We sell to builders of loaders, tool changers and small feed axes, and they keep asking for a small AC servo motor that comes with its timing pulley. They mount it level, run it for years and swap it on site when something fails. I want 200 W: 0.64 N m all day at 3000 rpm (enough for 42 N of steady belt pull), 1.91 N m at peak and 4000 rpm at most. Belt tension may put 200 N across the shaft, and the bearings should last 20,000 hours like that at 3000 rpm. Air is up to 40 C with oil mist about, so IP54. No holding brake.

It has to drop into existing machines. That means a 60 mm square flange, a 50 h7 pilot 3 mm high, four M5 on a 70 mm circle, and a plain 9 h6 shaft that ends 25 mm ahead of the face, because some customers fit their own pulley. Ours takes a 10 mm wide S3M belt, moves 90 mm of belt a turn and centres it 14.5 mm ahead of the mounting face; the other pulley can shift 2 mm to line up. It must go on at any angle and come off without a puller or a marked shaft. Stay within 110 mm behind the face, 35 mm ahead of it and 45 mm from the shaft's axis, cables aside, and under 1.2 kg. The amplifier runs on 230 V, gives 3 A continuous and 10 A peak, and expects 32,768 counts a turn, with the angle known at power-up.

We'll make 20,000 a year and factory cost should stay under 110 euros. We have presses, lathes, mills, grinders, moulding, a winding line, board assembly and a paint shop. Outside we can get castings, forgings, extrusions, gears, rubber, sintered parts, glass, magnets and cable.

**Design reasoning**

**What the belt and the amplifier ask**

Ninety millimetres of belt a turn is 30 teeth at 3 mm pitch, on a pitch diameter of 28.65 mm. Rated torque pulls 0.64 / 0.0143 = 45 N, and the peak pulls 133 N. The hard load is belt tension, 200 N at 14.5 mm ahead of the face. The amplifier's 3 A fixes the torque per ampere: at least 0.64 / 3 = 0.213 N m.

**1. Permanent magnets, to stay inside 110 mm.** With a 32 mm stator bore and a 26 mm core, rated torque needs a shear stress in the air gap of 0.64 / (2π × 0.016² × 0.026) = 15 kPa. Magnets can hold that in a closed body. An induction rotor at about half of it would need a 52 mm core, and the body would grow from 97 to 123 mm behind the face.

**2. Twelve teeth, wound opened out.** A closed ring must be wound by a needle through 2 mm slot openings, which wastes slot room. I shear the yoke between the teeth and leave a hinge at the rim, so the core opens for winding and rolls shut afterwards. Each tooth takes 42 turns of 0.56 mm wire; four coils in series make a phase. I estimate 0.22 N m an ampere, so 2.9 A rated, and 9.2 A at peak, where the iron begins to saturate. Resin fills the slots, because 2.9 A in 0.246 mm² of copper is 11.8 A/mm² and the heat must reach the iron.

**3. Two magnet rows, 7.5 degrees apart.** Eight poles and twelve slots cog 24 times a turn, every 15 degrees. Half that offset cancels the main part. One lamination makes both rows: its key tab sits 3.75 degrees off a pole, and the front pack is turned over. The magnets are 3 mm thick under a 0.2 mm glass-fibre band, which leaves a 0.5 mm gap.

**4. An extruded frame between two castings.** A deep cast cup would hide its bore at the bottom. A sawn extrusion is open at both ends, so the stator seat and both spigot seats are bored in one chucking. It is shrunk on the core 0.08 mm tight. At 70 C above room temperature aluminium outgrows steel by 56 × 11.5e-6 × 70 = 0.045 mm, and the bore's H6 tolerance takes up to 0.019 mm, so at least 0.016 mm still grips. A set screw in a core notch fixes the angle. Four M3 x 45 screws clamp the three pieces, with heads 1 mm below the mounting face.

**5. Bearings sized by belt tension.** The bearing centres are 39.1 mm apart and the belt is 22.4 mm ahead of the front one. The rear bearing carries 200 × 22.4 / 39.1 = 115 N, the front one 315 N. A 6001, rated about 5.1 kN, gives (5100 / 315)³ million turns, or 23,600 h at 3000 rpm. A 6000 at about 4.6 kN gives some 17,000 h and loses. The 6001 is fixed by shoulders and circlips; the 608 behind floats against a wave washer, so the shaft can grow.

**6. C45 shaft.** Its worst section is the step behind the 9 mm end: 200 N × 11 mm / 71 mm³ = 31 MPa in bending, with 13 MPa of torsion at peak torque. With a notch factor of three they make 115 MPa together, against about 250 MPa for C45 in endless bending.

**7. A wedged pulley.** The plain shaft rules out a key, and a set screw would mark it. A nut pushes a slit ring along a slit sleeve with a 1:8 taper; the sleeve closes on the shaft and the ring opens in the pulley. With 10 N m on the nut I estimate 8.5 N m of grip, against 1.91. The cone's slope of 0.06 is below oiled steel's friction, so it will not release by itself. An eccentric lip in the nut therefore hooks a rim on the ring, to pull it off. The pulley is 34 mm over its flanges and passes the machine's 50 mm hole, so it can be tightened before mounting.

**8. An encoder with bearings of its own.** A disc on the motor shaft would save two bearings. But frame and shaft differ by up to 72 mm × 11.5e-6 × 70 = 0.06 mm in growth, and a hard push on the shaft takes up the front bearing's end play, while the disc runs 0.15 mm from its reticle. So the encoder is a closed unit, driven by a spring-loaded Oldham disc. Tracks of 512, 511 and 496 lines name the angle at power-up, and 512 × 64 gives 32,768 counts. Building it ourselves keeps another maker's margin out of the 110 euros.

**9. Cables and seals.** Both pigtails leave on top. Each has a sleeve moulded on its jacket, whose ears lie in pockets of the outlet and take the pull. Four 0.5 mm² power cores drop through a window to a plug on the potted stator; the earth goes on by a pin to a tag on the rear bracket. Seven encoder leads lie in a loop, so the cap comes off before its plug is pulled. A lip seal with a dust lip, two O-rings, a gasket with steel limiters and sealant under both outlets close the body.

**Making, at 20,000 a year**

- Brackets and encoder housing: die-cast A380, with seats and spigots turned. Cored rooms have 3.5 degrees of draft.
- Frame: 6063, sawn, bored, tapped and painted.
- Laminations: M400-50A from progressive dies, interlocked as they stack.
- Balance plates and bearing spacer: blanked from strip.
- Cap, outlets, insulators, lamp holder: moulded PBT-GF30; the cap needs one slide. Coupling disc: moulded PPSU.
- Cable sleeves: TPU. Gasket: moulded nitrile.
- Shafts: turned, milled, ground. Sleeve, cone ring and nut: turned C45. Disc hub: turned 6061.
- Pulley: toothed 6061 bar, sawn and turned, with stamped 5052 flanges staked on. This saves cutting teeth.
- Boards: FR4.
- Bought: bearings, seals, circlips, screws, magnets, wire, glass disc and reticle, lamp, detector, warning labels, plugs and tested pigtails.

**Assembly**

1. Wind the opened core, roll it shut, solder on its connection board and pot it.
2. Fit the set screw, heat the frame to 180 C and push in the stator.
3. Seat the rear bracket with its spacer, wave washer and O-ring.
4. Press the packs on the shaft, bond and band the magnets, balance, press on the rear bearing, and add the front bracket with its bearing.
5. Guide the rotor in from the front, tighten the tie screws and press in the lip seal.
6. Connect earth and power, then close the power outlet.
7. Fit coupling disc and encoder; its uneven screws allow one position.
8. Close gasket and cap, stick a warning label on each side of the frame, then store the zero angle on the bench.
9. Fit the pulley.

On site, the pulley is meant to come off with the nut and the encoder from behind. A new encoder needs its zero stored again. The potted stator is not repairable.

**Check against the brief**

- Torque, belt pull and current: not shown. The estimates of 2.9 A and 9.2 A lie less than a tenth under the amplifier's 3 A and 10 A; torque per ampere must be worked out with hot magnets, then tested, and the core lengthened if it falls short.
- 4000 rpm: met on voltage, 0.22 × 419 / √3 = 53 V of 230 V; to be tested.
- Shaft load of 200 N: met at the shaft, 31 MPa in bending; the cast bearing seats are to be tested.
- Bearing life: met for fatigue, 23,600 h in front and more behind. Grease life in a hot motor is to be worked out for a named grease, then tested.
- 40 C air: to be tested. I estimate 42 W of loss, with the frame at 92 C on a 250 mm plate. That burns a hand, and a cover of our own would hold the heat in, so our mounting instructions must call for a machine guard that keeps hands off the motor but lets air through, which builders have yet to agree to, and the frame carries a 25 mm hot-surface label on each side for whoever swaps it.
- IP54: to be tested.
- Flange, pilot, holes and shaft end: met, with a 60 mm square, a 49.975 to 50 mm pilot, 5.5 mm holes on 70 mm and an 8.991 to 9 mm shaft; the shaft is 9 mm over its front 21.5 mm.
- Belt centre: met within the 2 mm shift. It starts at 14.5 mm and moves back by up to an estimated 1.6 mm as the cones tighten.
- Pulley at any angle: met, with no key. Off without a puller: not shown; the force that frees the cones must be worked out against the nut's lip, then tested.
- Size: met, with 97 mm behind, 31 mm ahead and 40.4 mm from the axis, at the flange's corners.
- Mass: estimated at 1.06 kg; to be weighed.
- Holding brake: none, as asked.
- 230 V: winding and insulation to be tested.
- Counts and angle at power-up: met by the track layout. A disc 0.005 mm off centre still shifts the reading by two counts.
- Cost: not costed. Castings, extrusions, stamped parts and our own encoder serve it.

Weak spots still open: the winding has no temperature sensor and relies on the amplifier's overload trip, which must be matched to the winding's heating, or a sensor added; the tie screws have only 4 mm of thread in the rear bracket, whose stripping load must be worked out; and the sleeve needs a thin 13 mm spanner behind the pulley, to be packed with the motor.

design.py (build123d, millimetres) builds the pieces and their assembly, and ends with product, the parts list, where each made piece names the folder of its shop programs. Its other words: bodies: what moves as one, the first standing still; joins: how the copies of a body hold; joints: a tree, each at 0 in the pose drawn; flexible: thin and springy; cables: drawn only; order: each copy with the way it comes from, and how far; show: about six seconds of the product at work; stands: false if it is held, hung or bolted down; mounted: what a wall, door or bench holds; in_place: wound, tied or threaded where it sits; yearly: how many are made in a year; spec: the ratings, loads, sizes and flows of such a product; drives: what moves each axis; tools: tool points with their payload; tolerances: datums, sizes and fits that matter, by piece. Part 1 of 3:

FILE: design.py
"""AC servo motor, 60 mm flange, 200 W, with a timing pulley on a keyless bushing.

Round pieces are built about z, which runs rearward along the shaft; y is up. A size that ends in _Z is a
distance behind the mounting face.
"""
import math

from build123d import *


# Flange: the standard face of a 60 mm servo motor, pilot 50 h7, four M5 on PCD 70
FLANGE, FLANGE_T, FLANGE_R = 60, 5.5, 5
PILOT_D, PILOT_H, PILOT_BAND = 49.99, 3, (-0.015, 0.01)  # a band is (under, over) the size as drawn
MOUNT_PCD, MOUNT_HOLE = 70, 5.5
MOUNT_XY = MOUNT_PCD / 2 * math.cos(math.radians(45))
TIE_X, TIE_Y = 26.5, 16.2  # the first tie screw; the others follow as a pinwheel
TIES = [(TIE_X, TIE_Y), (-TIE_Y, TIE_X), (-TIE_X, -TIE_Y), (TIE_Y, -TIE_X)]
NOTCH_R, NOTCH_DEPTH, NOTCH_BLEND = 3.4, 4, 1
M3_CLEAR, M25_CLEAR, M2_CLEAR = 3.4, 2.9, 2.4
LEAD_IN, UNDERCUT, UNDERCUT_W = 0.4, 0.3, 0.9  # the undercut is on the diameter
CAST_DRAFT, CORE_DRAFT, POCKET_DRAFT, MOULD_DRAFT = 2, 3.5, 10, 1

# Body: seams, and each outline as (half across the flats, half the width of a side panel)
FRAME_Z, REAR_Z, GASKET_Z, CAP_Z, END_Z = 9.5, 45, 56, 59.5, 97
NECK_OUTLINE, JOINT_OUTLINE, FRAME_OUTLINE = (30, 19.5), (29.7, 19.2), (29.9, 19.4)
REAR_OUTLINE, GASKET_OUTLINE = (30, 20.4), (30.3, 20.7)
PANEL_R = 1.2
AXIS_HEIGHT = GASKET_OUTLINE[0]
LABEL_SIDE, LABEL_T, LABEL_Z = 25, 0.1, (FRAME_Z + REAR_Z) / 2  # a hot-surface label on each side of the frame

# Spigots with their O-rings
FRONT_SEAT_D, REAR_SEAT_D, SPIGOT_PLAY, SPIGOT_L = 55, 56, 0.03, 3.2
ORING_CORD, GROOVE_W, GROOVE_DEPTH, GROOVE_START = 1, 1.3, 0.8, 0.7
FRONT_ROOM_D, FRONT_ROOM_Z, FRONT_HUB_D, FRONT_HUB_Z, FRONT_RIB_T, FRONT_RIB_Z = 51.8, 1, 31.8, 13.4, 2, 6.5
REAR_ROOM_D, REAR_FLOOR_Z, REAR_WALL, REAR_HUB_D = 52.2, 54.7, 2.5, 27
DECK_Z = REAR_FLOOR_Z + REAR_WALL

# Bearings as (bore, outside, width): 6001 fixed, 608 floating, 686 in the encoder
FRONT_BEARING, REAR_BEARING, ENCODER_BEARING = (12, 28, 8), (8, 22, 7), (6, 13, 5)
FRONT_BEARING_Z, REAR_BEARING_Z = 3.9, 43.5
JOURNAL_PRESS, FRONT_SEAT_PRESS, SLIDE_PLAY = 0.005, 0.01, 0.02
FRONT_SHOULDER_D, REAR_SHAFT_HOLE = 24, 13
SEAL_W, SEAL_PRESS, SEAL_TRACK_D = 5, 0.2, 11.95  # the track is 12 h11, so the bearing passes it freely
# Circlips as (thickness, groove diameter, groove width, lug, back, plier hole, gap): DIN 472 28, DIN 471 12 and 6
BORE_CLIP, SHAFT_CLIP, ENCODER_CLIP = (1.2, 29.4, 1.3, 4.8, 2.9, 2, 5.4), (1, 11.5, 1.1, 3.3, 1.8, 1.7, 3.3), (0.7, 5.7, 0.8, 2.7, 1.3, 1.2, 1.5)
WAVE_OD, WAVE_ID, WAVE_T, WAVE_H, SPACER_OD, SPACER_ID, SPACER_T = 21.6, 17.8, 0.3, 1.2, 21.7, 16, 0.61
WAVE_Z, WAVE_BITE = REAR_BEARING_Z + REAR_BEARING[2], 0.15  # the washer is drawn this far into ring and spacer
POCKET_Z = WAVE_Z + WAVE_H + SPACER_T

# Stator: twelve teeth hinged at the rim, opened out to take 42 turns of 0.56 wire each and rolled shut
SLOTS, SHEET, LAMINATIONS, CORE_Z = 12, 0.5, 52, 15
CORE_L = SHEET * LAMINATIONS
STATOR_SHRINK, STATOR_BORE = 0.08, 32  # frames are bored to suit each lot of potted cores as gauged, and go on at 180 C
STATOR_D = REAR_SEAT_D + STATOR_SHRINK
TOOTH_W, SLOT_INNER, SLOT_OUTER, SLOT_OPENING, SLOT_CORNER = 4.4, 17, 25.4, 2, 0.6
HINGE_R, HINGE_HOLE, SHEAR_W = 27.2, 0.6, 0.01
INTERLOCK_D, INTERLOCK_H, INTERLOCK_PRESS, STATOR_INTERLOCK_R = 1.2, 0.25, 0.02, 23
KEY_D, KEY_L, KEY_Z, KEY_NOTCH = 2, 3, 39, (2.1, 1.3)  # a set screw in the frame's underside
LINER_T, LINER_PLAY, LINER_CUFF, ARM_T, ARM_PLAY = 0.25, 0.03, 2.5, 2.6, 0.05  # cuff and arm give 2.5 of creepage to the core
LINER = LINER_PLAY + LINER_T
GUARD_H, GUARD_T, INNER_GUARD_W, OUTER_GUARD_W = 7, 0.9, 7.4, 11
COIL_INNER, COIL_OUTER, COIL_GAP, WIRE_D = 17.6, 24.4, 0.3, 0.56
POST_INNER, POST_H, TERMINAL_D, TERMINAL_L, TERMINAL_DEPTH, TERMINAL_PRESS = 15.3, 5.7, 1, 6, 2.6, 0.04
TERMINALS = [(16.4, -1.9), (16.4, 1.9)]  # a coil's start and finish
RESIN_ROOT_D, RESIN_END_D, RESIN_ID, RESIN_NECK_D, RESIN_FRONT_H, RESIN_COVER = 51.2, 50.6, 33.2, 29, 7.4, 0.8
RING_BOARD_OD, RING_BOARD_ID, RING_BOARD_T, TERMINAL_HOLE = 50.2, 30, 1.6, 1.3
RING_BOARD_Z = CORE_Z + CORE_L + GUARD_H
RESIN_TOP_Z = RING_BOARD_Z + RING_BOARD_T + RESIN_COVER

# The stator's socket, under the power outlet, and the earth's way from it to the rear bracket
STATOR_SOCKET, STATOR_SOCKET_Y, STATOR_PLUG_L, PULL_TAB, POWER_CORE_D = (10.8, 5.6, 3.7), 24, 3.7, (4, 5, 0.6), 1.4
LEG_PITCH, LEG_ROWS, LEG_D, LEG_HOLE = 2.5, (23.4, 20.5), 0.6, 0.9
LEGS = [((k - 1.5) * LEG_PITCH, LEG_ROWS[k % 2]) for k in range(4)]  # U, V, W, earth
STATOR_PLUG_Z = RESIN_TOP_Z + STATOR_SOCKET[2] / 2
EARTH_PIN_D, EARTH_PIN_L, EARTH_PIN_R, EARTH_PIN_TURN, EARTH_PIN_HOLE, EARTH_WAY_D = 1.3, 13, 20, 45, 1.5, 2.4
EARTH_BOSS_D, EARTH_BOSS_H, EARTH_TURN, TAG_T, TAG_EYE, LOCK_WASHER_T = 6, 2, 105, 0.3, 10.5, 0.8

# Rotor, 8 poles in two skewed rows
POLES, ROWS, SKEW = 8, 2, 7.5
PACK = LAMINATIONS // ROWS  # the dies stack each core and pack to its height within 0.25
ROTOR_BORE, ROTOR_RIB_D, MAGNET_SEAT, ROTOR_INTERLOCK_R = 13, 27.4, 12.3, 9.3
KEYWAY_W, KEYWAY_FLOOR, TAB_W, TAB_TIP = 2, 5.6, 1.95, 5.75
MAGNET_W, MAGNET_T, MAGNET_L, MAGNET_EDGE, MAGNET_PLAY, BAND_T = 9.4, 3, 12.7, 1.2, 0.05, 0.2
MAGNET_END_PLAY = (PACK * SHEET - MAGNET_L) / 2
BALANCE_D, BALANCE_BORE, BALANCE_T, BALANCE_HOLE = 29, 13.3, 0.91, 1.5
CORE_PRESS = 0.04  # on a knurl

# Shaft: its end is 9 h6 x 25
SHAFT_D, SHAFT_BAND, SHAFT_TIP_Z, SHAFT_STEP_Z = 8.995, (-0.004, 0.005), -25, -3.5
SHAFT_COLLAR_D, SHAFT_SHOULDER_D, SHAFT_TAIL_D, SHAFT_END_Z = 15.5, 11, 7.5, 54.2
KEYWAY_Z = CORE_Z + 0.15  # the centre of its round end
CENTRE_D, CENTRE_DEPTH = 3, 1.5
TANG_W, TANG_L = 2.5, 2.7

# Oldham coupling and encoder, 512 lines x 64 = 32,768 counts
COUPLING_D, COUPLING_L, COUPLING_WEB, COUPLING_Z, JAW_WALL = 11, 11.5, 1.5, 52, 1.2
LIP_T, LIP_CLEAR, LIP_BITE, PAD_W, PAD_L = 1.1, 0.02, 0.15, 3, 1.2
MOUNT_OD, MOUNT_ID, MOUNT_BOSS_D, MOUNT_THREAD_L = 50.2, 45.9, 5.4, 6.5
HOUSING_D, HOUSING_T, HOUSING_Z, HOUSING_HUB_D, HOUSING_L, HOUSING_SHOULDER_D = 47, 4, 77, 18, 11.5, 11.3
ENCODER_SCREW_R, HOLDER_SCREWS, HOLDER_PEGS = 20.6, (0, 180), (60, 120)
HOUSING_SCREWS = (90, 205, 335)  # uneven, so the encoder goes on one way only
ENCODER_TANG_Z, ENCODER_END_Z, ENCODER_COLLAR_D, ENCODER_COLLAR_L, ENCODER_STEM_D, DRIVER_SLOT = 61.3, 86.8, 7.8, 1, 4.6, (0.8, 1)
HUB_BORE, HUB_PRESS, HUB_FLANGE_D, HUB_FLANGE_T, HUB_NECK_D, HUB_NECK_L = 5, 0.02, 12, 1, 7.6, 4
DISC_D, DISC_BORE, DISC_T, DISC_GAP, TRACK_R = 31, 8, 1, 0.15, 12.5
HOLDER_ID, HOLDER_WALL, HOLDER_H, HOLDER_BOSS_D, HOLDER_BRIDGE_H, PEG_D, PEG_H, PEG_HOLE = 32.6, 1.5, 10, 5.2, 4.5, 1.35, 1.5, 1.6
MOULD_PLAY = 0.25
BOARD_T, DETECTOR_W, DETECTOR_INNER, DETECTOR_SCREWS = 1, 24, 8, ((-9.3, -18.6), (9.3, -18.6))
DOWEL_D, DOWEL_L, DOWEL_PRESS, DOWEL_HOLE, DOWELS = 2.5, 6, 0.02, 2.55, ((-9.3, -11), (9.3, -11))
CHIP, CHIP_T, SLIT_T = 4, 0.9, 0.5
DISC_Z = HOUSING_Z + BOARD_T + CHIP_T + SLIT_T + DISC_GAP
HEADER_PINS, HEADER_PITCH, HEADER_Y, HEADER_HOLE, HEADER_POCKET = 9, 1.27, -20.8, 0.65, (13, 3, 1.5)
LAMP_D, LAMP_H, LAMP_FLANGE_D, LAMP_FLANGE_T, LAMP_PITCH, LAMP_HOLE = 4.7, 5.3, 5.4, 0.5, 2.54, 0.9  # TO-46
LAMP_LIFT = 0.4  # its metal can stands clear of the board's pads
BOARD_HOLE, BOARD_BORE, BOARD_NOTCH_R, BOARD_FLAT = 2.2, 5.4, 2.6, 21.6
MAIN_BOARD_Z = HOUSING_Z + HOLDER_H
SOCKET_PITCH, SOCKET, SOCKET_AT, LEAD_PLUG_L, LATCH_Y, LATCH_H = 1.25, (12, 4.1, 4.25), (11, 4), 2.6, -1, 0.35
LEAD_D, LEAD_PITCH, LOOP_R, LOOP_Z = 0.8, 0.85, 12.5, 91.5  # the leads' slack lies in a loop behind the main board

# Cap and gasket
CAP_R, CAP_DRAFT, CAP_WALL, CAP_FLANGE_T, CAP_RECESS_R, CAP_EDGE_R = 29.9, 0.75, 2, 2, 3.2, 0.7
LIMITER_D, GASKET_ID, GASKET_SQUEEZE, GASKET_EDGE_R = 4, 51.4, 0.8, 0.9

# Cable outlets: each is built on its seat, x across, y rearward, z up
OUTLET_W, OUTLET_H, OUTLET_EDGE_R, HOOD_WALL, HOOD_EDGE_R = 20.5, 4.5, 0.8, 0.9, 1.2
POWER_CABLE_D, POWER_OUTLET_L, POWER_SEAT, POWER_GRIP, POWER_SCREW_Y = 6, 10.5, 29.7, 1.1, 6.3
ENCODER_CABLE_D, CLAMP_L, CLAMP_SEAT, CLAMP_GRIP, CLAMP_SCREW_Y = 6.5, 18, 29.9, 3.5, 9
CLAMP_Z, CLAMP_OVERHANG, CLAMP_RELIEF = END_Z - CLAMP_L, 4, 0.6
OUTLET_SCREW_X, OUTLET_FLOOR, OUTLET_COUNTERBORE, OUTLET_THREAD_L = 7.15, 2.2, 4.4, 4  # sunk screws
SLEEVE_WALL, SLEEVE_SQUEEZE, EAR_W, EAR_L, EAR_H = 0.9, 0.15, 13, 1.7, 3.3
ENCODER_NOSE, POWER_NOSE, POWER_BEAD, POWER_BOOT = 5, 3.5, 7, 9
POWER_WINDOW, POWER_WINDOW_R, OUTLET_DEPTH, FAN_POCKET = (10.6, 4.2), 1.2, 6, (9.2, 1.2)
CAP_WINDOW, CAP_WINDOW_Y, TAPPING_HOLE, TAPPING_DEPTH, CAP_RIB_W = (7, 7), 9.1, 1.8, 6.4, 4.4

# Pulley: S3M, 30 teeth, for a 10 mm belt; 90 mm of belt a turn
TEETH, BELT_PITCH, PITCH_LINE = 30, 3, 0.381
GROOVE_H, GROOVE_SPAN, FLANK_R, TIP_R, ROOT_R = 1.11, 1.95, 1.975, 0.28, 0.15  # the S3M groove
PITCH_D = TEETH * BELT_PITCH / math.pi
TEETH_OD = PITCH_D - 2 * PITCH_LINE
BELT_Z, TEETH_W, PULLEY_W, PULLEY_SHOULDER_D, PULLEY_LIP_D, PULLEY_BORE = -14.5, 11, 14, 23, 24, 18
RIM_D, RIM_T, RIM_FLARE, RIM_PLAY = 34, 0.91, 14, 0.15

# Keyless bushing: M14 x 1, nut of 7/8 in hexagon, cones 1:8
NUT_AF, NUT_T, NUT_THREAD, NUT_PITCH, NUT_TURN = 22.225, 7, 14, 1, 50
COLLAR_D, COLLAR_T, CONE_L, TAPER, SLIT_W, SLIT_TURN = 21.5, 1.4, 13, 1 / 8, 0.8, 45
SLEEVE_BORE, SLEEVE_THREAD_L, RELIEF_W, RELIEF_D, CONE_SMALL_D, BUSH_PLAY = 9, 8.5, 2, 12.6, 14.5, 0.01
TAIL_L, TAIL_AF = 4, 13  # the cone runs on over the sleeve's tail, which stops on the shaft's step and takes a thin 13 spanner
# The nut's eccentric lip hooks behind a rim on the cone ring and pulls it off the cone
HOOK_D, HOOK_T, HOOK_NECK_D, NUT_GROOVE_D, NUT_GROOVE_W, NUT_LIP_T, NUT_MOUTH_D, NUT_MOUTH_OFF, NUT_GAP = 18, 1.1, 16.6, 19.8, 1.3, 1.3, 18.2, 0.7, 0.1
NUT_THREAD_L, HOOK_L = NUT_T - NUT_LIP_T - NUT_GROOVE_W, NUT_GROOVE_W + NUT_LIP_T + NUT_GAP
COLLAR_Z = BELT_Z - PULLEY_W / 2 - COLLAR_T
NUT_Z = COLLAR_Z - NUT_GAP - NUT_T
NOSE_Z = NUT_Z - 1
SLEEVE_L = SHAFT_STEP_Z - NOSE_Z

# Plugs at the ends of the pigtails, each with its cable end at the origin and its face toward +x
HOOD_NECK, HOOD_STEPS, HOOD_T, HOOD_TILT = (13, 11), ((36, 29), (48, 39.5)), 15, 34  # (length, width); D-sub, 15 ways
POWER_PLUG = (30, 24, 9)


def tan(degrees):
    return math.tan(math.radians(degrees))


def polar(radius, degrees):
    return radius * math.cos(math.radians(degrees)), radius * math.sin(math.radians(degrees))


FLIP = Rot(180, 0, 0)
EARTH_PIN_AT = polar(EARTH_PIN_R, EARTH_PIN_TURN)
EARTH_AT = tuple(pin - reach for pin, reach in zip(EARTH_PIN_AT, polar(TAG_EYE, EARTH_TURN)))
ROTOR_INTERLOCKS = [polar(ROTOR_INTERLOCK_R, 45 + 90 * k) for k in range(4)]
STATOR_INTERLOCKS = [polar(STATOR_INTERLOCK_R, k * 360 / SLOTS) for k in range(SLOTS)]


def half_section(*corners):
    """What is revolved about z, from its corners as (diameter, z)."""
    with BuildSketch(Plane.XZ) as section:
        with BuildLine():
            Polyline(*[(d / 2, z) for d, z in corners], close=True)
        make_face()
    return section.sketch


def ring_section(outside, inside, z0, z1):
    return half_section((inside, z0), (outside, z0), (outside, z1), (inside, z1))


def body_outline(half, panel, z=0):
    """A square whose corners are fluted round the mounting screws."""
    with BuildSketch(Plane.XY.offset(z)) as outline:
        Rectangle(2 * half, 2 * half)
        with GridLocations(2 * panel + FLANGE, 2 * panel + FLANGE, 2, 2):
            RectangleRounded(FLANGE, FLANGE, MOUNT_XY - panel, mode=Mode.SUBTRACT)
        fillet([v for v in outline.vertices() if max(abs(v.X), abs(v.Y)) > half - 0.01], PANEL_R)
    return outline.sketch


def spigot_section(seat_d, room_d, z, way):
    """A bracket's spigot with its O-ring groove; it runs from the joint face at z toward way."""
    d, groove = seat_d - SPIGOT_PLAY, seat_d - 2 * GROOVE_DEPTH
    steps = [(room_d - 2, 0), (d, 0), (d, GROOVE_START), (groove, GROOVE_START), (groove, GROOVE_START + GROOVE_W), (d, GROOVE_START + GROOVE_W),
             (d, SPIGOT_L - LEAD_IN), (d - 2 * LEAD_IN, SPIGOT_L), (room_d - 2, SPIGOT_L)]
    return half_section(*[(across, z + way * along) for across, along in steps])


# ---------------------------------------------------------------- housing

def flange_outline(z):
    lean = (FLANGE_T - z) * tan(CAST_DRAFT)
    with BuildSketch(Plane.XY.offset(z)) as outline:
        RectangleRounded(FLANGE - 2 * lean, FLANGE - 2 * lean, FLANGE_R - lean)
    return outline.sketch


def screw_notches():
    """Each blends into the flange's edge."""
    with BuildSketch() as notch:
        with Locations((TIE_X + NOTCH_R, TIE_Y)):
            SlotCenterToCenter(2 * NOTCH_R, 2 * NOTCH_R)
        with Locations((FLANGE / 2, TIE_Y)):
            Rectangle(3 * NOTCH_R, 2 * (NOTCH_R + 2 * NOTCH_BLEND), align=(Align.MIN, Align.CENTER))
        fillet([v for v in notch.vertices() if abs(v.X - FLANGE / 2) < 0.01 and abs(v.Y - TIE_Y) < NOTCH_R + 0.01], NOTCH_BLEND)
    with BuildSketch(Plane.XY.offset(NOTCH_DEPTH)) as notches:
        with PolarLocations(0, 4):
            add(notch.sketch)
    return notches.sketch


def front_room():
    """The cored room for the coil ends, between hub and rim, less four ribs."""
    mouth = FRAME_Z + SPIGOT_L + 2
    with BuildPart() as room:
        revolve(half_section((FRONT_HUB_D + 2 * (FRONT_HUB_Z - FRONT_ROOM_Z) * tan(CORE_DRAFT), FRONT_ROOM_Z),
                             (FRONT_ROOM_D - 2 * (FRAME_Z + SPIGOT_L - FRONT_ROOM_Z) * tan(CORE_DRAFT), FRONT_ROOM_Z),
                             (FRONT_ROOM_D + 4 * tan(CORE_DRAFT), mouth), (FRONT_HUB_D - 2 * (mouth - FRONT_HUB_Z) * tan(CORE_DRAFT), mouth)), Axis.Z)
        fillet(room.edges().group_by(Axis.Z)[0], 1)
        for turn in (45, 135):
            with BuildSketch(Plane.XY.offset(FRONT_RIB_Z)):
                Rectangle(FLANGE, FRONT_RIB_T, rotation=turn)
            extrude(amount=-FRONT_RIB_Z, taper=-CORE_DRAFT - 1, mode=Mode.SUBTRACT)
    return room.part


def make_front_bracket():
    bore, seat_z = FRONT_BEARING[1] - FRONT_SEAT_PRESS, FRONT_BEARING_Z + FRONT_BEARING[2]
    _, groove, groove_w = BORE_CLIP[:3]
    with BuildPart() as bracket:
        loft([flange_outline(0), flange_outline(FLANGE_T)], ruled=True)
        loft([body_outline(*NECK_OUTLINE, FLANGE_T), body_outline(*JOINT_OUTLINE, FRAME_Z)], ruled=True)
        revolve(half_section((0, 0), (PILOT_D, 0), (PILOT_D, LEAD_IN - PILOT_H), (PILOT_D - 2 * LEAD_IN, -PILOT_H), (0, -PILOT_H)), Axis.Z)
        revolve(spigot_section(FRONT_SEAT_D, FRONT_ROOM_D, FRAME_Z, 1), Axis.Z)
        revolve(ring_section(FRONT_HUB_D + 2, 0, FRAME_Z, FRONT_HUB_Z), Axis.Z)
        add(front_room(), mode=Mode.SUBTRACT)
        # One bore for lip seal, circlip and bearing
        revolve(half_section((0, -PILOT_H), (bore + 2 * LEAD_IN, -PILOT_H), (bore, LEAD_IN - PILOT_H), (bore, FRONT_BEARING_Z - groove_w),
                             (groove, FRONT_BEARING_Z - groove_w), (groove, FRONT_BEARING_Z), (bore, FRONT_BEARING_Z), (bore, seat_z),
                             (FRONT_SHOULDER_D, seat_z), (FRONT_SHOULDER_D, FRONT_HUB_Z), (0, FRONT_HUB_Z)), Axis.Z, mode=Mode.SUBTRACT)
        extrude(screw_notches(), amount=-NOTCH_DEPTH, taper=-CORE_DRAFT, mode=Mode.SUBTRACT)
        with Locations(*TIES):
            Hole(M3_CLEAR / 2)
        with PolarLocations(MOUNT_PCD / 2, 4, 45):
            Hole(MOUNT_HOLE / 2)
    return bracket.part


def make_frame():
    length, step = REAR_Z - FRAME_Z, CORE_Z - FRAME_Z
    with BuildPart() as frame:
        extrude(body_outline(*FRAME_OUTLINE), amount=length)
        revolve(half_section((0, 0), (FRONT_SEAT_D + 2 * LEAD_IN, 0), (FRONT_SEAT_D, LEAD_IN), (FRONT_SEAT_D, step), (REAR_SEAT_D + UNDERCUT, step),
                             (REAR_SEAT_D + UNDERCUT, step + UNDERCUT_W), (REAR_SEAT_D, step + UNDERCUT_W), (REAR_SEAT_D, length - LEAD_IN),
                             (REAR_SEAT_D + 2 * LEAD_IN, length), (0, length)), Axis.Z, mode=Mode.SUBTRACT)
        with Locations(*TIES):
            Hole(M3_CLEAR / 2)
        with Locations(Plane((0, -FRAME_OUTLINE[0], KEY_Z - FRAME_Z), z_dir=(0, -1, 0))):
            Hole(KEY_D / 2, KEY_L)
    return frame.part


def rear_room():
    """The cored room for the connection board, round the bearing hub."""
    floor, mouth, hub_end = REAR_FLOOR_Z - REAR_Z, -SPIGOT_L - 2, REAR_BEARING_Z - REAR_Z
    with BuildPart() as room:
        revolve(half_section((REAR_HUB_D + 2 * (floor - hub_end) * tan(CORE_DRAFT), floor), (REAR_ROOM_D - 2 * (floor + SPIGOT_L) * tan(CORE_DRAFT), floor),
                             (REAR_ROOM_D + 4 * tan(CORE_DRAFT), mouth), (REAR_HUB_D - 2 * (hub_end - mouth) * tan(CORE_DRAFT), mouth)), Axis.Z)
        fillet(room.edges().group_by(Axis.Z)[-1], 1.5)
    return room.part


def encoder_mount(stock=0):
    """The cup with three bosses on the back of the rear bracket; stock is what the casting has to spare on top."""
    root, deck, top = GASKET_Z - REAR_Z, DECK_Z - REAR_Z, HOUSING_Z - REAR_Z
    lean = 2 * tan(CORE_DRAFT - 1)
    with BuildPart() as mount:
        foot = MOUNT_ID - (top - deck) * lean
        revolve(half_section((0, root - 1), (GASKET_ID - 0.2, root - 1), (GASKET_ID - 0.2, root), (MOUNT_OD, top + stock),
                             (MOUNT_ID + stock * lean, top + stock), (foot, deck), (0, deck)), Axis.Z)
        fillet(mount.edges().filter_by(lambda edge: edge.geom_type == GeomType.CIRCLE and abs(edge.radius - foot / 2) < 0.01), 1)
        with BuildSketch(Plane.XY.offset(HOUSING_Z - HOUSING_T - REAR_Z + stock)):
            boss = MOUNT_BOSS_D / 2 - stock * lean / 2
            with Locations(*[Rot(0, 0, a) * Pos(ENCODER_SCREW_R, 0) for a in HOUSING_SCREWS]):
                Circle(boss)
                Rectangle(boss, 2 * boss, align=(Align.MIN, Align.CENTER))
        extrude(amount=GASKET_Z - HOUSING_Z + HOUSING_T - stock, taper=1 - CORE_DRAFT)
        with Locations((*EARTH_AT, deck)):
            Cone(EARTH_BOSS_D / 2 + 0.25, EARTH_BOSS_D / 2, EARTH_BOSS_H, align=(Align.CENTER, Align.CENTER, Align.MIN))
    return mount.part


def make_rear_bracket():
    length, hub_end, pocket = GASKET_Z - REAR_Z, REAR_BEARING_Z - REAR_Z, POCKET_Z - REAR_Z
    seat, top, bore = HOUSING_Z - HOUSING_T - REAR_Z, HOUSING_Z - REAR_Z, REAR_BEARING[1] + SLIDE_PLAY
    with BuildPart() as bracket:
        loft([body_outline(*JOINT_OUTLINE), body_outline(*REAR_OUTLINE, length)], ruled=True)
        revolve(spigot_section(REAR_SEAT_D, REAR_ROOM_D, 0, -1), Axis.Z)
        revolve(ring_section(REAR_HUB_D + 2, 0, hub_end, 0), Axis.Z)
        add(rear_room(), mode=Mode.SUBTRACT)
        add(encoder_mount())
        # Bearing pocket, and the pilot of the encoder
        revolve(half_section((0, hub_end), (bore + 2 * LEAD_IN, hub_end), (bore, hub_end + LEAD_IN), (bore, pocket), (REAR_SHAFT_HOLE, pocket),
                             (REAR_SHAFT_HOLE, DECK_Z - REAR_Z), (0, DECK_Z - REAR_Z)), Axis.Z, mode=Mode.SUBTRACT)
        revolve(half_section((0, seat), (HOUSING_D, seat), (HOUSING_D, top - LEAD_IN), (HOUSING_D + 2 * LEAD_IN, top), (0, top)), Axis.Z, mode=Mode.SUBTRACT)
        # M3 for the tie screws from the front and the cap screws from behind, M3 for the earth, M2.5 for the encoder
        with Locations(*TIES, EARTH_AT):
            Hole(3 / 2)
        with Locations(*[(*polar(ENCODER_SCREW_R, a), seat) for a in HOUSING_SCREWS]):
            Hole(2.5 / 2, MOUNT_THREAD_L)
        with Locations(EARTH_PIN_AT):
            Hole(EARTH_WAY_D / 2)
        # Seat of the power outlet, with the window for the stator's plug and two blind M2
        outlet_seat = Plane((0, POWER_SEAT, 0), x_dir=(-1, 0, 0), z_dir=(0, 1, 0))
        with BuildSketch(outlet_seat):
            Rectangle(FLANGE, 2 * length)
        extrude(amount=1, mode=Mode.SUBTRACT)
        with BuildSketch(outlet_seat):
            with Locations((0, STATOR_PLUG_Z - REAR_Z)):
                RectangleRounded(*POWER_WINDOW, POWER_WINDOW_R)
        extrude(amount=-OUTLET_DEPTH, mode=Mode.SUBTRACT)
        with BuildSketch(outlet_seat):
            with Locations((-OUTLET_SCREW_X, POWER_SCREW_Y), (OUTLET_SCREW_X, POWER_SCREW_Y)):
                Circle(2 / 2)
        extrude(amount=-OUTLET_THREAD_L, mode=Mode.SUBTRACT)
    return bracket.part


def make_gasket():
    """Of 45 Shore A, drawn before it is squeezed."""
    thick = CAP_Z - GASKET_Z + GASKET_SQUEEZE
    with BuildPart() as gasket:
        extrude(body_outline(*GASKET_OUTLINE), amount=thick)
        fillet(gasket.edges().filter_by(Plane.XY), GASKET_EDGE_R)
        Hole(GASKET_ID / 2)
        with Locations(*TIES):
            Hole(LIMITER_D / 2 + 0.05)
    return gasket.part


def cap_outline(z, wall=0):
    """A circle that runs out flat toward each screw recess and across the top; wall gives the inside."""
    inset = wall + (z - CAP_FLANGE_T) * tan(CAP_DRAFT)
    radius, recess = CAP_R - inset, CAP_RECESS_R + inset
    with BuildSketch(Plane.XY.offset(z)) as outline:
        Circle(radius)
        with PolarLocations(0, 4):
            Rectangle(radius, TIE_Y - recess, align=Align.MIN)
        Rectangle(TIE_Y - recess, radius, align=Align.MIN)
        with PolarLocations(0, 4):
            with Locations((TIE_X - recess, TIE_Y - recess)):
                RectangleRounded(CAP_R, CAP_R, recess, align=Align.MIN, mode=Mode.SUBTRACT)
        corners = [v for v in outline.vertices() if math.hypot(v.X, v.Y) > radius - 0.01 and min(abs(v.X), abs(v.Y)) > 1
                   and (not wall or max(abs(v.X), abs(v.Y)) > radius - 0.01)]
        fillet(corners, 0.5 if wall else 1)
    return outline.sketch


def cap_skin():
    with BuildPart() as skin:
        loft([cap_outline(CAP_FLANGE_T), cap_outline(END_Z - CAP_Z)], ruled=True)
        fillet(skin.edges().group_by(Axis.Z)[-1], CAP_EDGE_R)
        extrude(body_outline(*REAR_OUTLINE), amount=CAP_FLANGE_T)
    return skin.part


def cap_room():
    """The inside of the cap, less the two ribs that take the clamp's screws."""
    floor, screw_z = END_Z - CAP_Z - CAP_WALL, CLAMP_Z - CAP_Z + CLAMP_SCREW_Y
    with BuildPart() as room:
        loft([cap_outline(0, CAP_WALL), cap_outline(floor - 0.6, CAP_WALL), cap_outline(floor, CAP_WALL + 0.6)], ruled=True)
        with BuildSketch(Plane.XY.offset(screw_z - CAP_RIB_W / 2)):
            with Locations((-OUTLET_SCREW_X, CLAMP_SEAT), (OUTLET_SCREW_X, CLAMP_SEAT)):
                RectangleRounded(CAP_RIB_W, 2 * (TAPPING_DEPTH + 1), 1.5)
        extrude(amount=floor, taper=-MOULD_DRAFT, mode=Mode.SUBTRACT)
    return room.part


def clamp_seat():
    return Plane((0, CLAMP_SEAT, CLAMP_Z - CAP_Z), x_dir=(-1, 0, 0), z_dir=(0, 1, 0))


def cap_openings():
    """The window, which passes the lead plug, and the two screw holes, down from the clamp's seat."""
    with BuildPart() as openings:
        with BuildSketch(clamp_seat()):
            with Locations((0, CAP_WINDOW_Y)):
                RectangleRounded(*CAP_WINDOW, 1.5)
        extrude(amount=-CAP_WALL - 1, taper=2)
        with Locations(clamp_seat()):
            with Locations((-OUTLET_SCREW_X, CLAMP_SCREW_Y), (OUTLET_SCREW_X, CLAMP_SCREW_Y)):
                Cylinder(TAPPING_HOLE / 2, TAPPING_DEPTH, align=(Align.CENTER, Align.CENTER, Align.MAX))
    return openings.part


def make_cap():
    with BuildPart() as cap:
        add(cap_skin())
        with BuildSketch(clamp_seat()):
            RectangleRounded(OUTLET_W, CLAMP_L - CLAMP_OVERHANG, 1, align=(Align.CENTER, Align.MIN))
        extrude(amount=-1)
        add(cap_room(), mode=Mode.SUBTRACT)
        add(cap_openings(), mode=Mode.SUBTRACT)
        with Locations(*TIES):
            Hole(LIMITER_D / 2 + 0.1)
    return cap.part


# ---------------------------------------------------------------- cable outlets

def cable_height(cable_d):
    return cable_d / 2 + SLEEVE_WALL - SLEEVE_SQUEEZE


def arch(radius, height, y, foot=0):
    """A half round on leaning legs, across the cable at y."""
    side, rise = polar(radius, 2 * MOULD_DRAFT)
    spread = side + (height + rise - foot) * tan(2 * MOULD_DRAFT)
    with BuildSketch(Plane.XZ.offset(-y)) as section:
        with BuildLine():
            Polyline((-side, height + rise), (-spread, foot), (spread, foot), (side, height + rise))
            ThreePointArc((side, height + rise), (0, height + radius), (-side, height + rise))
        make_face()
    return section.sketch


def drafted_block(width, y0, y1, height, corner):
    with BuildPart() as block:
        with BuildSketch():
            with Locations((0, (y0 + y1) / 2)):
                RectangleRounded(width, y1 - y0, corner)
        extrude(amount=height, taper=MOULD_DRAFT)
    return block.part


def outlet_shell(cable_d, length, room_end, grip, screw_y):
    """A base with a hood over the cable, pockets for the sleeve's ears and two sunk screws."""
    height = cable_height(cable_d)
    with BuildPart() as hood:
        extrude(arch(height + HOOD_WALL, height, 0), amount=-length)
        add(drafted_block(OUTLET_W, 0, length, 3 * height, 1), mode=Mode.INTERSECT)
        fillet(hood.faces().sort_by(Axis.Y)[-1].edges().sort_by(Axis.Z)[1:], HOOD_EDGE_R)
    with BuildPart() as tunnel:
        extrude(arch(height, height, -1), amount=-length)
        add(drafted_block(OUTLET_W, -2, room_end, 3 * height, 1), mode=Mode.INTERSECT)
    with BuildPart() as shell:
        add(drafted_block(OUTLET_W, 0, length, OUTLET_H, 1))
        fillet(shell.edges().group_by(Axis.Z)[-1], OUTLET_EDGE_R)
        add(hood.part)
        add(tunnel.part, mode=Mode.SUBTRACT)
        add(drafted_block(EAR_W + 0.3, grip, grip + EAR_L + 0.15, EAR_H + 0.1, 0.3), mode=Mode.SUBTRACT)
        with Locations((-OUTLET_SCREW_X, screw_y, OUTLET_FLOOR), (OUTLET_SCREW_X, screw_y, OUTLET_FLOOR)):
            Cone(OUTLET_COUNTERBORE / 2, OUTLET_COUNTERBORE / 2 + 0.05, OUTLET_H - OUTLET_FLOOR + 0.5, align=(Align.CENTER, Align.CENTER, Align.MIN), mode=Mode.SUBTRACT)
            Hole(M2_CLEAR / 2, OUTLET_FLOOR)
    return shell.part


def make_power_outlet():
    """A low pocket over the window lets the cores fan out to their plug."""
    room_end, (width, height) = POWER_OUTLET_L - 1.5, FAN_POCKET
    with BuildPart() as outlet:
        add(outlet_shell(POWER_CABLE_D, POWER_OUTLET_L, room_end, POWER_GRIP, POWER_SCREW_Y))
        add(drafted_block(width, room_end - POWER_WINDOW[1], room_end, height, 0.5), mode=Mode.SUBTRACT)
    return outlet.part


def make_encoder_clamp():
    foot = CLAMP_L - CLAMP_OVERHANG
    with BuildPart() as clamp:
        add(outlet_shell(ENCODER_CABLE_D, CLAMP_L, foot - 1, CLAMP_GRIP, CLAMP_SCREW_Y))
        with Locations((0, foot, 0)):
            Box(OUTLET_W + 1, CLAMP_OVERHANG + 1, CLAMP_RELIEF, align=(Align.CENTER, Align.MIN, Align.MIN), mode=Mode.SUBTRACT)
    return clamp.part


def sleeve_grip(cable_d, grip):
    """The part of a sleeve that lies in its tunnel, drawn before it is squeezed. A sleeve is moulded on its jacket, and its ears take the pull."""
    height = cable_height(cable_d)
    with BuildPart() as sleeve:
        extrude(arch(height + SLEEVE_SQUEEZE, height, 0, -SLEEVE_SQUEEZE), amount=-grip - EAR_L - 0.05)
        with Locations((0, grip + 0.05, 0)):
            Box(EAR_W, EAR_L, EAR_H, align=(Align.CENTER, Align.MIN, Align.MIN))
    return sleeve.part


def make_encoder_sleeve():
    axis = Plane.XZ.shift_origin((0, 0, cable_height(ENCODER_CABLE_D)))
    with BuildPart() as sleeve:
        with BuildSketch(axis):
            Circle(ENCODER_CABLE_D / 2 + SLEEVE_WALL - 0.05)
        extrude(amount=ENCODER_NOSE)
        fillet(sleeve.edges().sort_by(Axis.Y)[0], 0.4)
        add(sleeve_grip(ENCODER_CABLE_D, CLAMP_GRIP))
        with Locations(axis):
            Hole(ENCODER_CABLE_D / 2)
    return sleeve.part


def make_power_sleeve():
    """It spreads into a bead in front of the outlet, and a slim boot runs on along the cable."""
    height, foot = cable_height(POWER_CABLE_D), FRAME_OUTLINE[0] - POWER_SEAT
    with BuildPart() as boot:
        extrude(arch(height - 0.05, height, 0, foot), amount=POWER_BOOT)
        fillet(boot.faces().sort_by(Axis.Y)[0].edges().sort_by(Axis.Z)[1:], 0.4)
    with BuildPart() as sleeve:
        for y, half, top in ((0, POWER_BEAD, 2 * height + SLEEVE_SQUEEZE), (-POWER_NOSE, height + 1, 2 * height + 0.1)):
            with BuildSketch(Plane.XZ.offset(-y)):
                with BuildLine():
                    crown = top - height
                    side, rise = polar(crown, 8 if y else 35)
                    Polyline((-side, height + rise), (-half, foot), (half, foot), (side, height + rise))
                    ThreePointArc((side, height + rise), (0, top), (-side, height + rise))
                make_face()
        loft(ruled=True)
        add(boot.part)
        add(sleeve_grip(POWER_CABLE_D, POWER_GRIP))
        with Locations(Plane.XZ.shift_origin((0, 0, height))):
            Hole(POWER_CABLE_D / 2)
    return sleeve.part


# ---------------------------------------------------------------- stator

def slot_outline(inset=0, half=False):
    """The slot on +x, without its opening; or the half of it above the x axis."""
    side = [(x, x * tan(180 / SLOTS) - (TOOTH_W / 2 + inset) / math.cos(math.pi / SLOTS)) for x in (SLOT_INNER + inset, STATOR_D / 2)]
    with BuildSketch() as slot:
        Polygon(*[(x, inset if half else -y) for x, y in side], *reversed(side), align=None)
        Circle(SLOT_OUTER - inset, mode=Mode.INTERSECT)
        fillet([v for v in slot.vertices() if abs(v.Y) > 0.01], SLOT_CORNER - inset)
    return slot.sketch


def interlocked(outline, places):
    """A lamination with half-shears, whose pegs press into the pits of the next."""
    with BuildPart() as lamination:
        extrude(outline, amount=SHEET)
        with Locations(*places):
            Cylinder((INTERLOCK_D - INTERLOCK_PRESS) / 2, INTERLOCK_H, align=(Align.CENTER, Align.CENTER, Align.MIN), mode=Mode.SUBTRACT)
            with Locations((0, 0, SHEET)):
                Cylinder(INTERLOCK_D / 2, INTERLOCK_H, align=(Align.CENTER, Align.CENTER, Align.MIN))
    return lamination.part


def make_stator_lamination():
    """The yoke is sheared from each slot out to a hinge at the rim, and at the first slot to a notch, where the ring opens."""
    slot = slot_outline()
    with BuildSketch() as outline:
        Circle(STATOR_D / 2)
        Circle(STATOR_BORE / 2, mode=Mode.SUBTRACT)
        with PolarLocations(0, SLOTS, 180 / SLOTS):
            add(slot, mode=Mode.SUBTRACT)
            Rectangle(SLOT_INNER + 1, SLOT_OPENING, align=(Align.MIN, Align.CENTER), mode=Mode.SUBTRACT)
            Rectangle(HINGE_R, SHEAR_W, align=(Align.MIN, Align.CENTER), mode=Mode.SUBTRACT)
        with PolarLocations(HINGE_R, SLOTS, 180 / SLOTS):
            Circle(HINGE_HOLE / 2, mode=Mode.SUBTRACT)
        with PolarLocations(HINGE_R + 1, 1, 180 / SLOTS):
            SlotCenterToCenter(2, HINGE_HOLE, mode=Mode.SUBTRACT)
        with Locations((0, -STATOR_D / 2)):
            RectangleRounded(KEY_NOTCH[0], 2 * KEY_NOTCH[1], 0.25, mode=Mode.SUBTRACT)
    return interlocked(outline.sketch, STATOR_INTERLOCKS)


def make_slot_liner():
    """Paper that lies on a tooth's flank and is folded shut over the wound coil; z = 0 is the middle of the core, and a cuff stands out at each end."""
    outside, inside = slot_outline(LINER_PLAY, half=True), slot_outline(LINER, half=True)
    with BuildPart() as liner:
        with BuildSketch():
            add(outside)
            add(inside, mode=Mode.SUBTRACT)
        extrude(amount=CORE_L / 2 + LINER_CUFF, both=True)
    return liner.part


def insulator_arm(inner, height):
    """An arm that lies on the tooth's end at z = 0, between the liners' cuffs, with a guard on either side of the end turns."""
    with BuildPart() as arm:
        with BuildSketch(Plane.XY.offset(ARM_T)):
            with Locations((COIL_INNER - GUARD_T, 0)):
                Rectangle(COIL_OUTER - COIL_INNER + 2 * GUARD_T - 0.2, TOOTH_W - 2 * ARM_PLAY, align=(Align.MIN, Align.CENTER))
        extrude(amount=-ARM_T, taper=MOULD_DRAFT)
        with BuildSketch(Plane.XY.offset(ARM_T)):
            Circle(COIL_OUTER + GUARD_T)
            Circle(COIL_OUTER, mode=Mode.SUBTRACT)
            Rectangle(STATOR_D, OUTER_GUARD_W, align=(Align.MIN, Align.CENTER), mode=Mode.INTERSECT)
        extrude(amount=GUARD_H - ARM_T, taper=MOULD_DRAFT / 2)
        with BuildSketch(Plane.XY.offset(ARM_T)):
            with Locations((inner, 0)):
                Rectangle(COIL_INNER - inner, INNER_GUARD_W, align=(Align.MIN, Align.CENTER))
        extrude(amount=height - ARM_T, taper=MOULD_DRAFT / 2)
    return arm.part


def make_insulator():
    """For a tooth's front end; its peg sits in the core's pit."""
    with BuildPart() as insulator:
        add(insulator_arm(COIL_INNER - GUARD_T, GUARD_H))
        with Locations((STATOR_INTERLOCK_R, 0)):
            Cylinder(INTERLOCK_D / 2 - 0.05, INTERLOCK_H - 0.05, align=(Align.CENTER, Align.CENTER, Align.MAX))
    return insulator.part


def make_terminal_insulator():
    """For a tooth's rear end; it sits over the core's peg, and its inner guard is a post with two terminal pins."""
    with BuildPart() as insulator:
        add(insulator_arm(POST_INNER, POST_H))
        with Locations((STATOR_INTERLOCK_R, 0)):
            Cylinder(INTERLOCK_D / 2 + 0.05, INTERLOCK_H + 0.1, align=(Align.CENTER, Align.CENTER, Align.MIN), mode=Mode.SUBTRACT)
        with Locations(*[(x, y, POST_H) for x, y in TERMINALS]):
            Hole((TERMINAL_D - TERMINAL_PRESS) / 2, TERMINAL_DEPTH)
    return insulator.part


def make_coil():
    """The turns round the tooth on +x, each end wrapped twice round its pin; z = 0 is the middle of the core. They are one solid"""
    wide, long, wrap = TOOTH_W + 2 * LINER, CORE_L + 2 * ARM_T, CORE_L / 2 + POST_H
    rise = COIL_INNER + WIRE_D
    with BuildPart() as coil:
        for radius in (COIL_INNER, COIL_OUTER + 1):
            build = radius * tan(180 / SLOTS) - COIL_GAP - wide / 2
            with BuildSketch(Plane.YZ.offset(radius)):
                RectangleRounded(wide + 2 * build, long + 2 * build, build)
        loft(ruled=True)
        Cylinder(COIL_OUTER - LINER_PLAY, 2 * long, mode=Mode.INTERSECT)
        with BuildSketch(Plane.XY.offset(wrap)):
            with Locations(*[(rise, y) for _, y in TERMINALS]):
                Rectangle(WIRE_D, WIRE_D)
        extrude(amount=ARM_T - POST_H)
        with BuildSketch(Plane.XY.offset(wrap)):
            with Locations(*TERMINALS):
                Circle(TERMINAL_D / 2 + WIRE_D)
                Rectangle(rise + WIRE_D / 2 - TERMINALS[0][0], WIRE_D, align=(Align.MIN, Align.CENTER))
                Circle(TERMINAL_D / 2 + 0.02, mode=Mode.SUBTRACT)
        extrude(amount=2 * WIRE_D)
        Box(STATOR_D, wide, long, mode=Mode.SUBTRACT)
    return coil.part


def ring_board_outline():
    """Its notch is lined up with the core's key notch."""
    with BuildSketch() as outline:
        Circle(RING_BOARD_OD / 2)
        Circle(RING_BOARD_ID / 2, mode=Mode.SUBTRACT)
        with Locations((0, -RING_BOARD_OD / 2)):
            Circle(KEY_NOTCH[0] / 2, mode=Mode.SUBTRACT)
    return outline.sketch


def make_connection_board():
    outline = ring_board_outline()
    with BuildPart() as board:
        extrude(outline, amount=RING_BOARD_T)
        with PolarLocations(0, SLOTS):
            with Locations(*TERMINALS):
                Hole(TERMINAL_HOLE / 2)
        with Locations(*LEGS):
            Hole(LEG_HOLE / 2)
        with Locations(EARTH_PIN_AT):
            Hole(EARTH_PIN_HOLE / 2)
    return board.part


def make_stator_resin():
    """Poured under vacuum, it fills the slots and buries cuffs, end turns and connection board from the core's faces out; z = 0 is the middle of the core."""
    half, board, top = CORE_L / 2, CORE_L / 2 + GUARD_H, RESIN_TOP_Z - CORE_Z - CORE_L / 2
    neck, front = half + ARM_T - 0.6, -half - RESIN_FRONT_H
    inside, liner, outline = slot_outline(LINER, half=True), make_slot_liner(), ring_board_outline()
    on_tooth = [make_coil(), Pos(0, 0, half) * insulator_arm(POST_INNER, POST_H), Pos(0, 0, -half) * FLIP * make_insulator()]
    with BuildPart() as resin:
        revolve(half_section((RESIN_ID, -half), (RESIN_ROOT_D, -half), (RESIN_END_D, front), (RESIN_ID, front)), Axis.Z)
        revolve(half_section((RESIN_ID, half), (RESIN_ROOT_D, half), (RESIN_END_D, top), (RESIN_NECK_D, top), (RESIN_NECK_D, neck), (RESIN_ID, neck)), Axis.Z)
        with BuildSketch():
            with PolarLocations(0, SLOTS, 180 / SLOTS):
                add([inside, FLIP * inside])
                with Locations((SLOT_INNER, 0)):
                    Rectangle(SLOT_INNER - STATOR_BORE / 2, SLOT_OPENING - 2 * LINER_PLAY, align=(Align.MAX, Align.CENTER))
        extrude(amount=half, both=True, dir=(0, 0, 1))
        with PolarLocations(0, SLOTS, 180 / SLOTS):
            add([liner, FLIP * liner], mode=Mode.SUBTRACT)
        for piece in on_tooth:
            with PolarLocations(0, SLOTS):
                add(piece, mode=Mode.SUBTRACT)
        extrude(Pos(0, 0, board) * outline, amount=RING_BOARD_T, mode=Mode.SUBTRACT)
        with PolarLocations(0, SLOTS):
            with Locations(*[(x, y, half + POST_H - TERMINAL_DEPTH) for x, y in TERMINALS]):
                Cylinder(TERMINAL_D / 2 + 0.02, TERMINAL_L, align=(Align.CENTER, Align.CENTER, Align.MIN), mode=Mode.SUBTRACT)
        with Locations((0, STATOR_SOCKET_Y, top)):
            Box(*STATOR_SOCKET[:2], RESIN_COVER, align=(Align.CENTER, Align.MAX, Align.MAX), mode=Mode.SUBTRACT)
        with Locations((*EARTH_PIN_AT, top)):
            Hole(EARTH_PIN_D / 2, top - board)
    return resin.part

# ---------------------------------------------------------------- rotor

def make_shaft():
    """z = 0 is the mounting face."""
    front, rear, seat = FRONT_BEARING[0] + JOURNAL_PRESS, REAR_BEARING[0] + JOURNAL_PRESS, ROTOR_BORE + CORE_PRESS
    collar_z, seat_z, seat_end = FRONT_BEARING_Z + FRONT_BEARING[2], CORE_Z - BALANCE_T, CORE_Z + CORE_L + 1.5
    _, groove, groove_w = SHAFT_CLIP[:3]
    with BuildPart() as shaft:
        revolve(half_section(
            (0, SHAFT_TIP_Z + CENTRE_DEPTH), (CENTRE_D, SHAFT_TIP_Z), (SHAFT_D - 2 * LEAD_IN, SHAFT_TIP_Z), (SHAFT_D, SHAFT_TIP_Z + LEAD_IN),
            (SHAFT_D, SHAFT_STEP_Z), (SEAL_TRACK_D - 2 * LEAD_IN, SHAFT_STEP_Z), (SEAL_TRACK_D, SHAFT_STEP_Z + 2 * LEAD_IN),
            (SEAL_TRACK_D, FRONT_BEARING_Z - groove_w), (groove, FRONT_BEARING_Z - groove_w), (groove, FRONT_BEARING_Z), (front, FRONT_BEARING_Z),
            (front, collar_z), (SHAFT_COLLAR_D, collar_z), (SHAFT_COLLAR_D, seat_z), (seat, seat_z), (seat, seat_end - LEAD_IN),
            (seat - 2 * LEAD_IN, seat_end), (SHAFT_SHOULDER_D, seat_end), (SHAFT_SHOULDER_D, REAR_BEARING_Z), (rear, REAR_BEARING_Z),
            (rear, WAVE_Z + 0.3), (SHAFT_TAIL_D, WAVE_Z + 1), (SHAFT_TAIL_D, SHAFT_END_Z - LEAD_IN), (SHAFT_TAIL_D - 2 * LEAD_IN, SHAFT_END_Z),
            (0, SHAFT_END_Z)), Axis.Z)
        for journal, z in ((front, collar_z - UNDERCUT_W), (rear, REAR_BEARING_Z)):
            revolve(ring_section(journal + 1, journal - UNDERCUT, z, z + UNDERCUT_W), Axis.Z, mode=Mode.SUBTRACT)
        # The keyway that clocks both packs
        with BuildSketch(Plane.YZ.offset(KEYWAY_FLOOR)):
            with Locations((0, (KEYWAY_Z + REAR_BEARING_Z) / 2)):
                SlotCenterToCenter(REAR_BEARING_Z - KEYWAY_Z, KEYWAY_W, rotation=90)
        extrude(amount=SHAFT_COLLAR_D / 2, mode=Mode.SUBTRACT)
        # The tang that drives the encoder
        with BuildSketch(Plane.XY.offset(SHAFT_END_Z)):
            with GridLocations(0, TANG_W + SHAFT_TAIL_D, 1, 2):
                Rectangle(2 * SHAFT_TAIL_D, SHAFT_TAIL_D)
        extrude(amount=-TANG_L, mode=Mode.SUBTRACT)
    return shaft.part


def make_rotor_lamination():
    """Its tab lies half the skew off a pole, so a pack that is turned over makes the other row."""
    with BuildSketch() as outline:
        Circle(ROTOR_RIB_D / 2)
        Circle(ROTOR_BORE / 2, mode=Mode.SUBTRACT)
        with Locations((TAB_TIP, 0)):
            RectangleRounded(2, TAB_W, 0.25, align=(Align.MIN, Align.CENTER))
        with PolarLocations(MAGNET_SEAT + MAGNET_T / 2, POLES, SKEW / 2):
            Rectangle(MAGNET_T, MAGNET_W + 2 * MAGNET_PLAY, mode=Mode.SUBTRACT)
    return interlocked(outline.sketch, ROTOR_INTERLOCKS)


def make_balance_plate():
    """Its holes take the pack's pegs."""
    with BuildPart() as plate:
        revolve(ring_section(BALANCE_D, BALANCE_BORE, 0, BALANCE_T), Axis.Z)
        with Locations(*ROTOR_INTERLOCKS):
            Hole(BALANCE_HOLE / 2)
    return plate.part


def make_magnet():
    """A loaf whose flat back lies on x = 0."""
    half = MAGNET_W / 2
    with BuildPart() as magnet:
        with BuildSketch():
            with BuildLine():
                Polyline((MAGNET_EDGE, half), (0, half), (0, -half), (MAGNET_EDGE, -half))
                ThreePointArc((MAGNET_EDGE, -half), (MAGNET_T, 0), (MAGNET_EDGE, half))
            make_face()
        extrude(amount=MAGNET_L)
    return magnet.part


def make_magnet_band():
    bore = 2 * (MAGNET_SEAT + MAGNET_T)
    with BuildPart() as band:
        revolve(ring_section(bore + 2 * BAND_T, bore, 0, CORE_L - 2 * MAGNET_END_PLAY), Axis.Z)
    return band.part


def make_bearing_spacer():
    with BuildPart() as spacer:
        revolve(ring_section(SPACER_OD, SPACER_ID, 0, SPACER_T), Axis.Z)
    return spacer.part


# ---------------------------------------------------------------- encoder

def coupling_half():
    """A stiff, cored jaw and a spring lip that stand on z = 0; the lip's pad is drawn into the tang that it presses on the jaw."""
    high, face, lean = (COUPLING_L - COUPLING_WEB) / 2, TANG_W / 2, tan(MOULD_DRAFT / 2)
    root, back = face + LIP_CLEAR, face + LIP_CLEAR + LIP_T
    with BuildPart() as half:
        with BuildSketch(Plane.YZ):
            Polygon((-COUPLING_D, 0), (0.1 - face, 0), (-face, high - TANG_L), (-face, high - LEAD_IN), (-face - LEAD_IN, high), (-COUPLING_D, high), align=None)
            Polygon((root, 0), (back + high * lean, 0), (back, high), (root + LEAD_IN, high), (root + high * lean, high - LEAD_IN), align=None)
        extrude(amount=COUPLING_D, both=True)
        with BuildSketch(Plane.YZ):
            Polygon((root + LEAD_IN, high), (face - LIP_BITE, high - PAD_L / 2), (root + high * lean, high - PAD_L), (root + LEAD_IN, high - PAD_L), align=None)
        extrude(amount=PAD_W / 2, both=True)
        Cone(COUPLING_D / 2, COUPLING_D / 2 - high * tan(MOULD_DRAFT), high, align=(Align.CENTER, Align.CENTER, Align.MIN), mode=Mode.INTERSECT)
        with BuildSketch(Plane.XY.offset(high)):
            Circle(COUPLING_D / 2 - JAW_WALL)
            with Locations((0, -face - JAW_WALL)):
                Rectangle(COUPLING_D, COUPLING_D, align=(Align.CENTER, Align.MAX), mode=Mode.INTERSECT)
            fillet(vertices(), 0.5)
        extrude(amount=-high, taper=MOULD_DRAFT, mode=Mode.SUBTRACT)
    return half.part


def make_coupling_disc():
    """Each lip holds its tang with about 11 N: no backlash up to 30 N mm, and 3 N slide it in its grease. z = 0 is the middle of the web."""
    half = coupling_half()
    with BuildPart() as disc:
        Cylinder(COUPLING_D / 2, COUPLING_WEB)
        with Locations(Pos(0, 0, -COUPLING_WEB / 2) * FLIP, Pos(0, 0, COUPLING_WEB / 2) * Rot(0, 0, 90)):
            add(half)
    return disc.part


def header_pocket():
    with BuildSketch(Plane.XY.offset(-HEADER_POCKET[2])) as pocket:
        with Locations((0, HEADER_Y)):
            SlotOverall(HEADER_POCKET[0], HEADER_POCKET[1] - 0.6)
    return pocket.sketch


def make_encoder_housing():
    """z = 0 is its rear face, which carries the detector."""
    rim, bore, width = HOUSING_D - SPIGOT_PLAY, ENCODER_BEARING[1] + SLIDE_PLAY, ENCODER_BEARING[2]
    with BuildPart() as housing:
        revolve(half_section((bore + 2 * LEAD_IN, 0), (rim, 0), (rim, LEAD_IN - HOUSING_T), (rim - 2 * LEAD_IN, -HOUSING_T), (HOUSING_HUB_D + 2, -HOUSING_T),
                             (HOUSING_HUB_D, -HOUSING_T - 1), (HOUSING_HUB_D, -HOUSING_L), (bore + 2 * LEAD_IN, -HOUSING_L), (bore, LEAD_IN - HOUSING_L),
                             (bore, width - HOUSING_L), (HOUSING_SHOULDER_D, width - HOUSING_L), (HOUSING_SHOULDER_D, -width), (bore, -width),
                             (bore, -LEAD_IN)), Axis.Z)
        extrude(header_pocket(), amount=HEADER_POCKET[2], taper=-POCKET_DRAFT, mode=Mode.SUBTRACT)
        with Locations(*[polar(ENCODER_SCREW_R, a) for a in HOUSING_SCREWS]):
            Hole(M25_CLEAR / 2)
        with Locations(*[polar(ENCODER_SCREW_R, a) for a in HOLDER_SCREWS], *DETECTOR_SCREWS):
            Hole(2 / 2)
        with Locations(*[polar((HOLDER_ID + HOLDER_WALL) / 2, a) for a in HOLDER_PEGS]):
            Hole(PEG_HOLE / 2)
        with Locations(*DOWELS):
            Hole((DOWEL_D - DOWEL_PRESS) / 2)
    return housing.part


def make_encoder_shaft():
    """z = 0 is the shoulder that bears on the rear bearing. A screwdriver through the main board turns the tang into the coupling."""
    d, tip, end = ENCODER_BEARING[0] - SLIDE_PLAY, ENCODER_TANG_Z - HOUSING_Z, ENCODER_END_Z - HOUSING_Z
    seat, seat_end = HUB_BORE + HUB_PRESS, DISC_Z + HUB_NECK_L - HOUSING_Z
    _, groove, groove_w = ENCODER_CLIP[:3]
    with BuildPart() as shaft:
        revolve(half_section((0, tip), (d - 2 * LEAD_IN, tip), (d, tip + LEAD_IN), (d, -HOUSING_L - groove_w), (groove, -HOUSING_L - groove_w),
                             (groove, -HOUSING_L), (d, -HOUSING_L), (d, 0), (ENCODER_COLLAR_D, 0), (ENCODER_COLLAR_D, ENCODER_COLLAR_L),
                             (seat, ENCODER_COLLAR_L), (seat, seat_end), (ENCODER_STEM_D, seat_end + 1), (ENCODER_STEM_D, end - LEAD_IN),
                             (ENCODER_STEM_D - 2 * LEAD_IN, end), (0, end)), Axis.Z)
        with BuildSketch(Plane.XY.offset(tip)):
            with GridLocations(TANG_W + d, 0, 2, 1):
                Rectangle(d, 2 * d)
        extrude(amount=TANG_L, mode=Mode.SUBTRACT)
        with Locations((0, 0, end)):
            Box(DRIVER_SLOT[0], d, DRIVER_SLOT[1], align=(Align.CENTER, Align.CENTER, Align.MAX), mode=Mode.SUBTRACT)
    return shaft.part


def make_disc_hub():
    """z = 0 is the face that the disc is bonded on; its neck leaves the disc room to be centred."""
    with BuildPart() as hub:
        revolve(half_section((HUB_BORE, -HUB_FLANGE_T), (HUB_FLANGE_D, -HUB_FLANGE_T), (HUB_FLANGE_D, 0), (HUB_NECK_D, 0), (HUB_NECK_D, HUB_NECK_L - LEAD_IN),
                             (HUB_NECK_D - 2 * LEAD_IN, HUB_NECK_L), (HUB_BORE, HUB_NECK_L)), Axis.Z)
    return hub.part


def make_code_disc():
    with BuildPart() as disc:
        revolve(ring_section(DISC_D, DISC_BORE, 0, DISC_T), Axis.Z)
    return disc.part
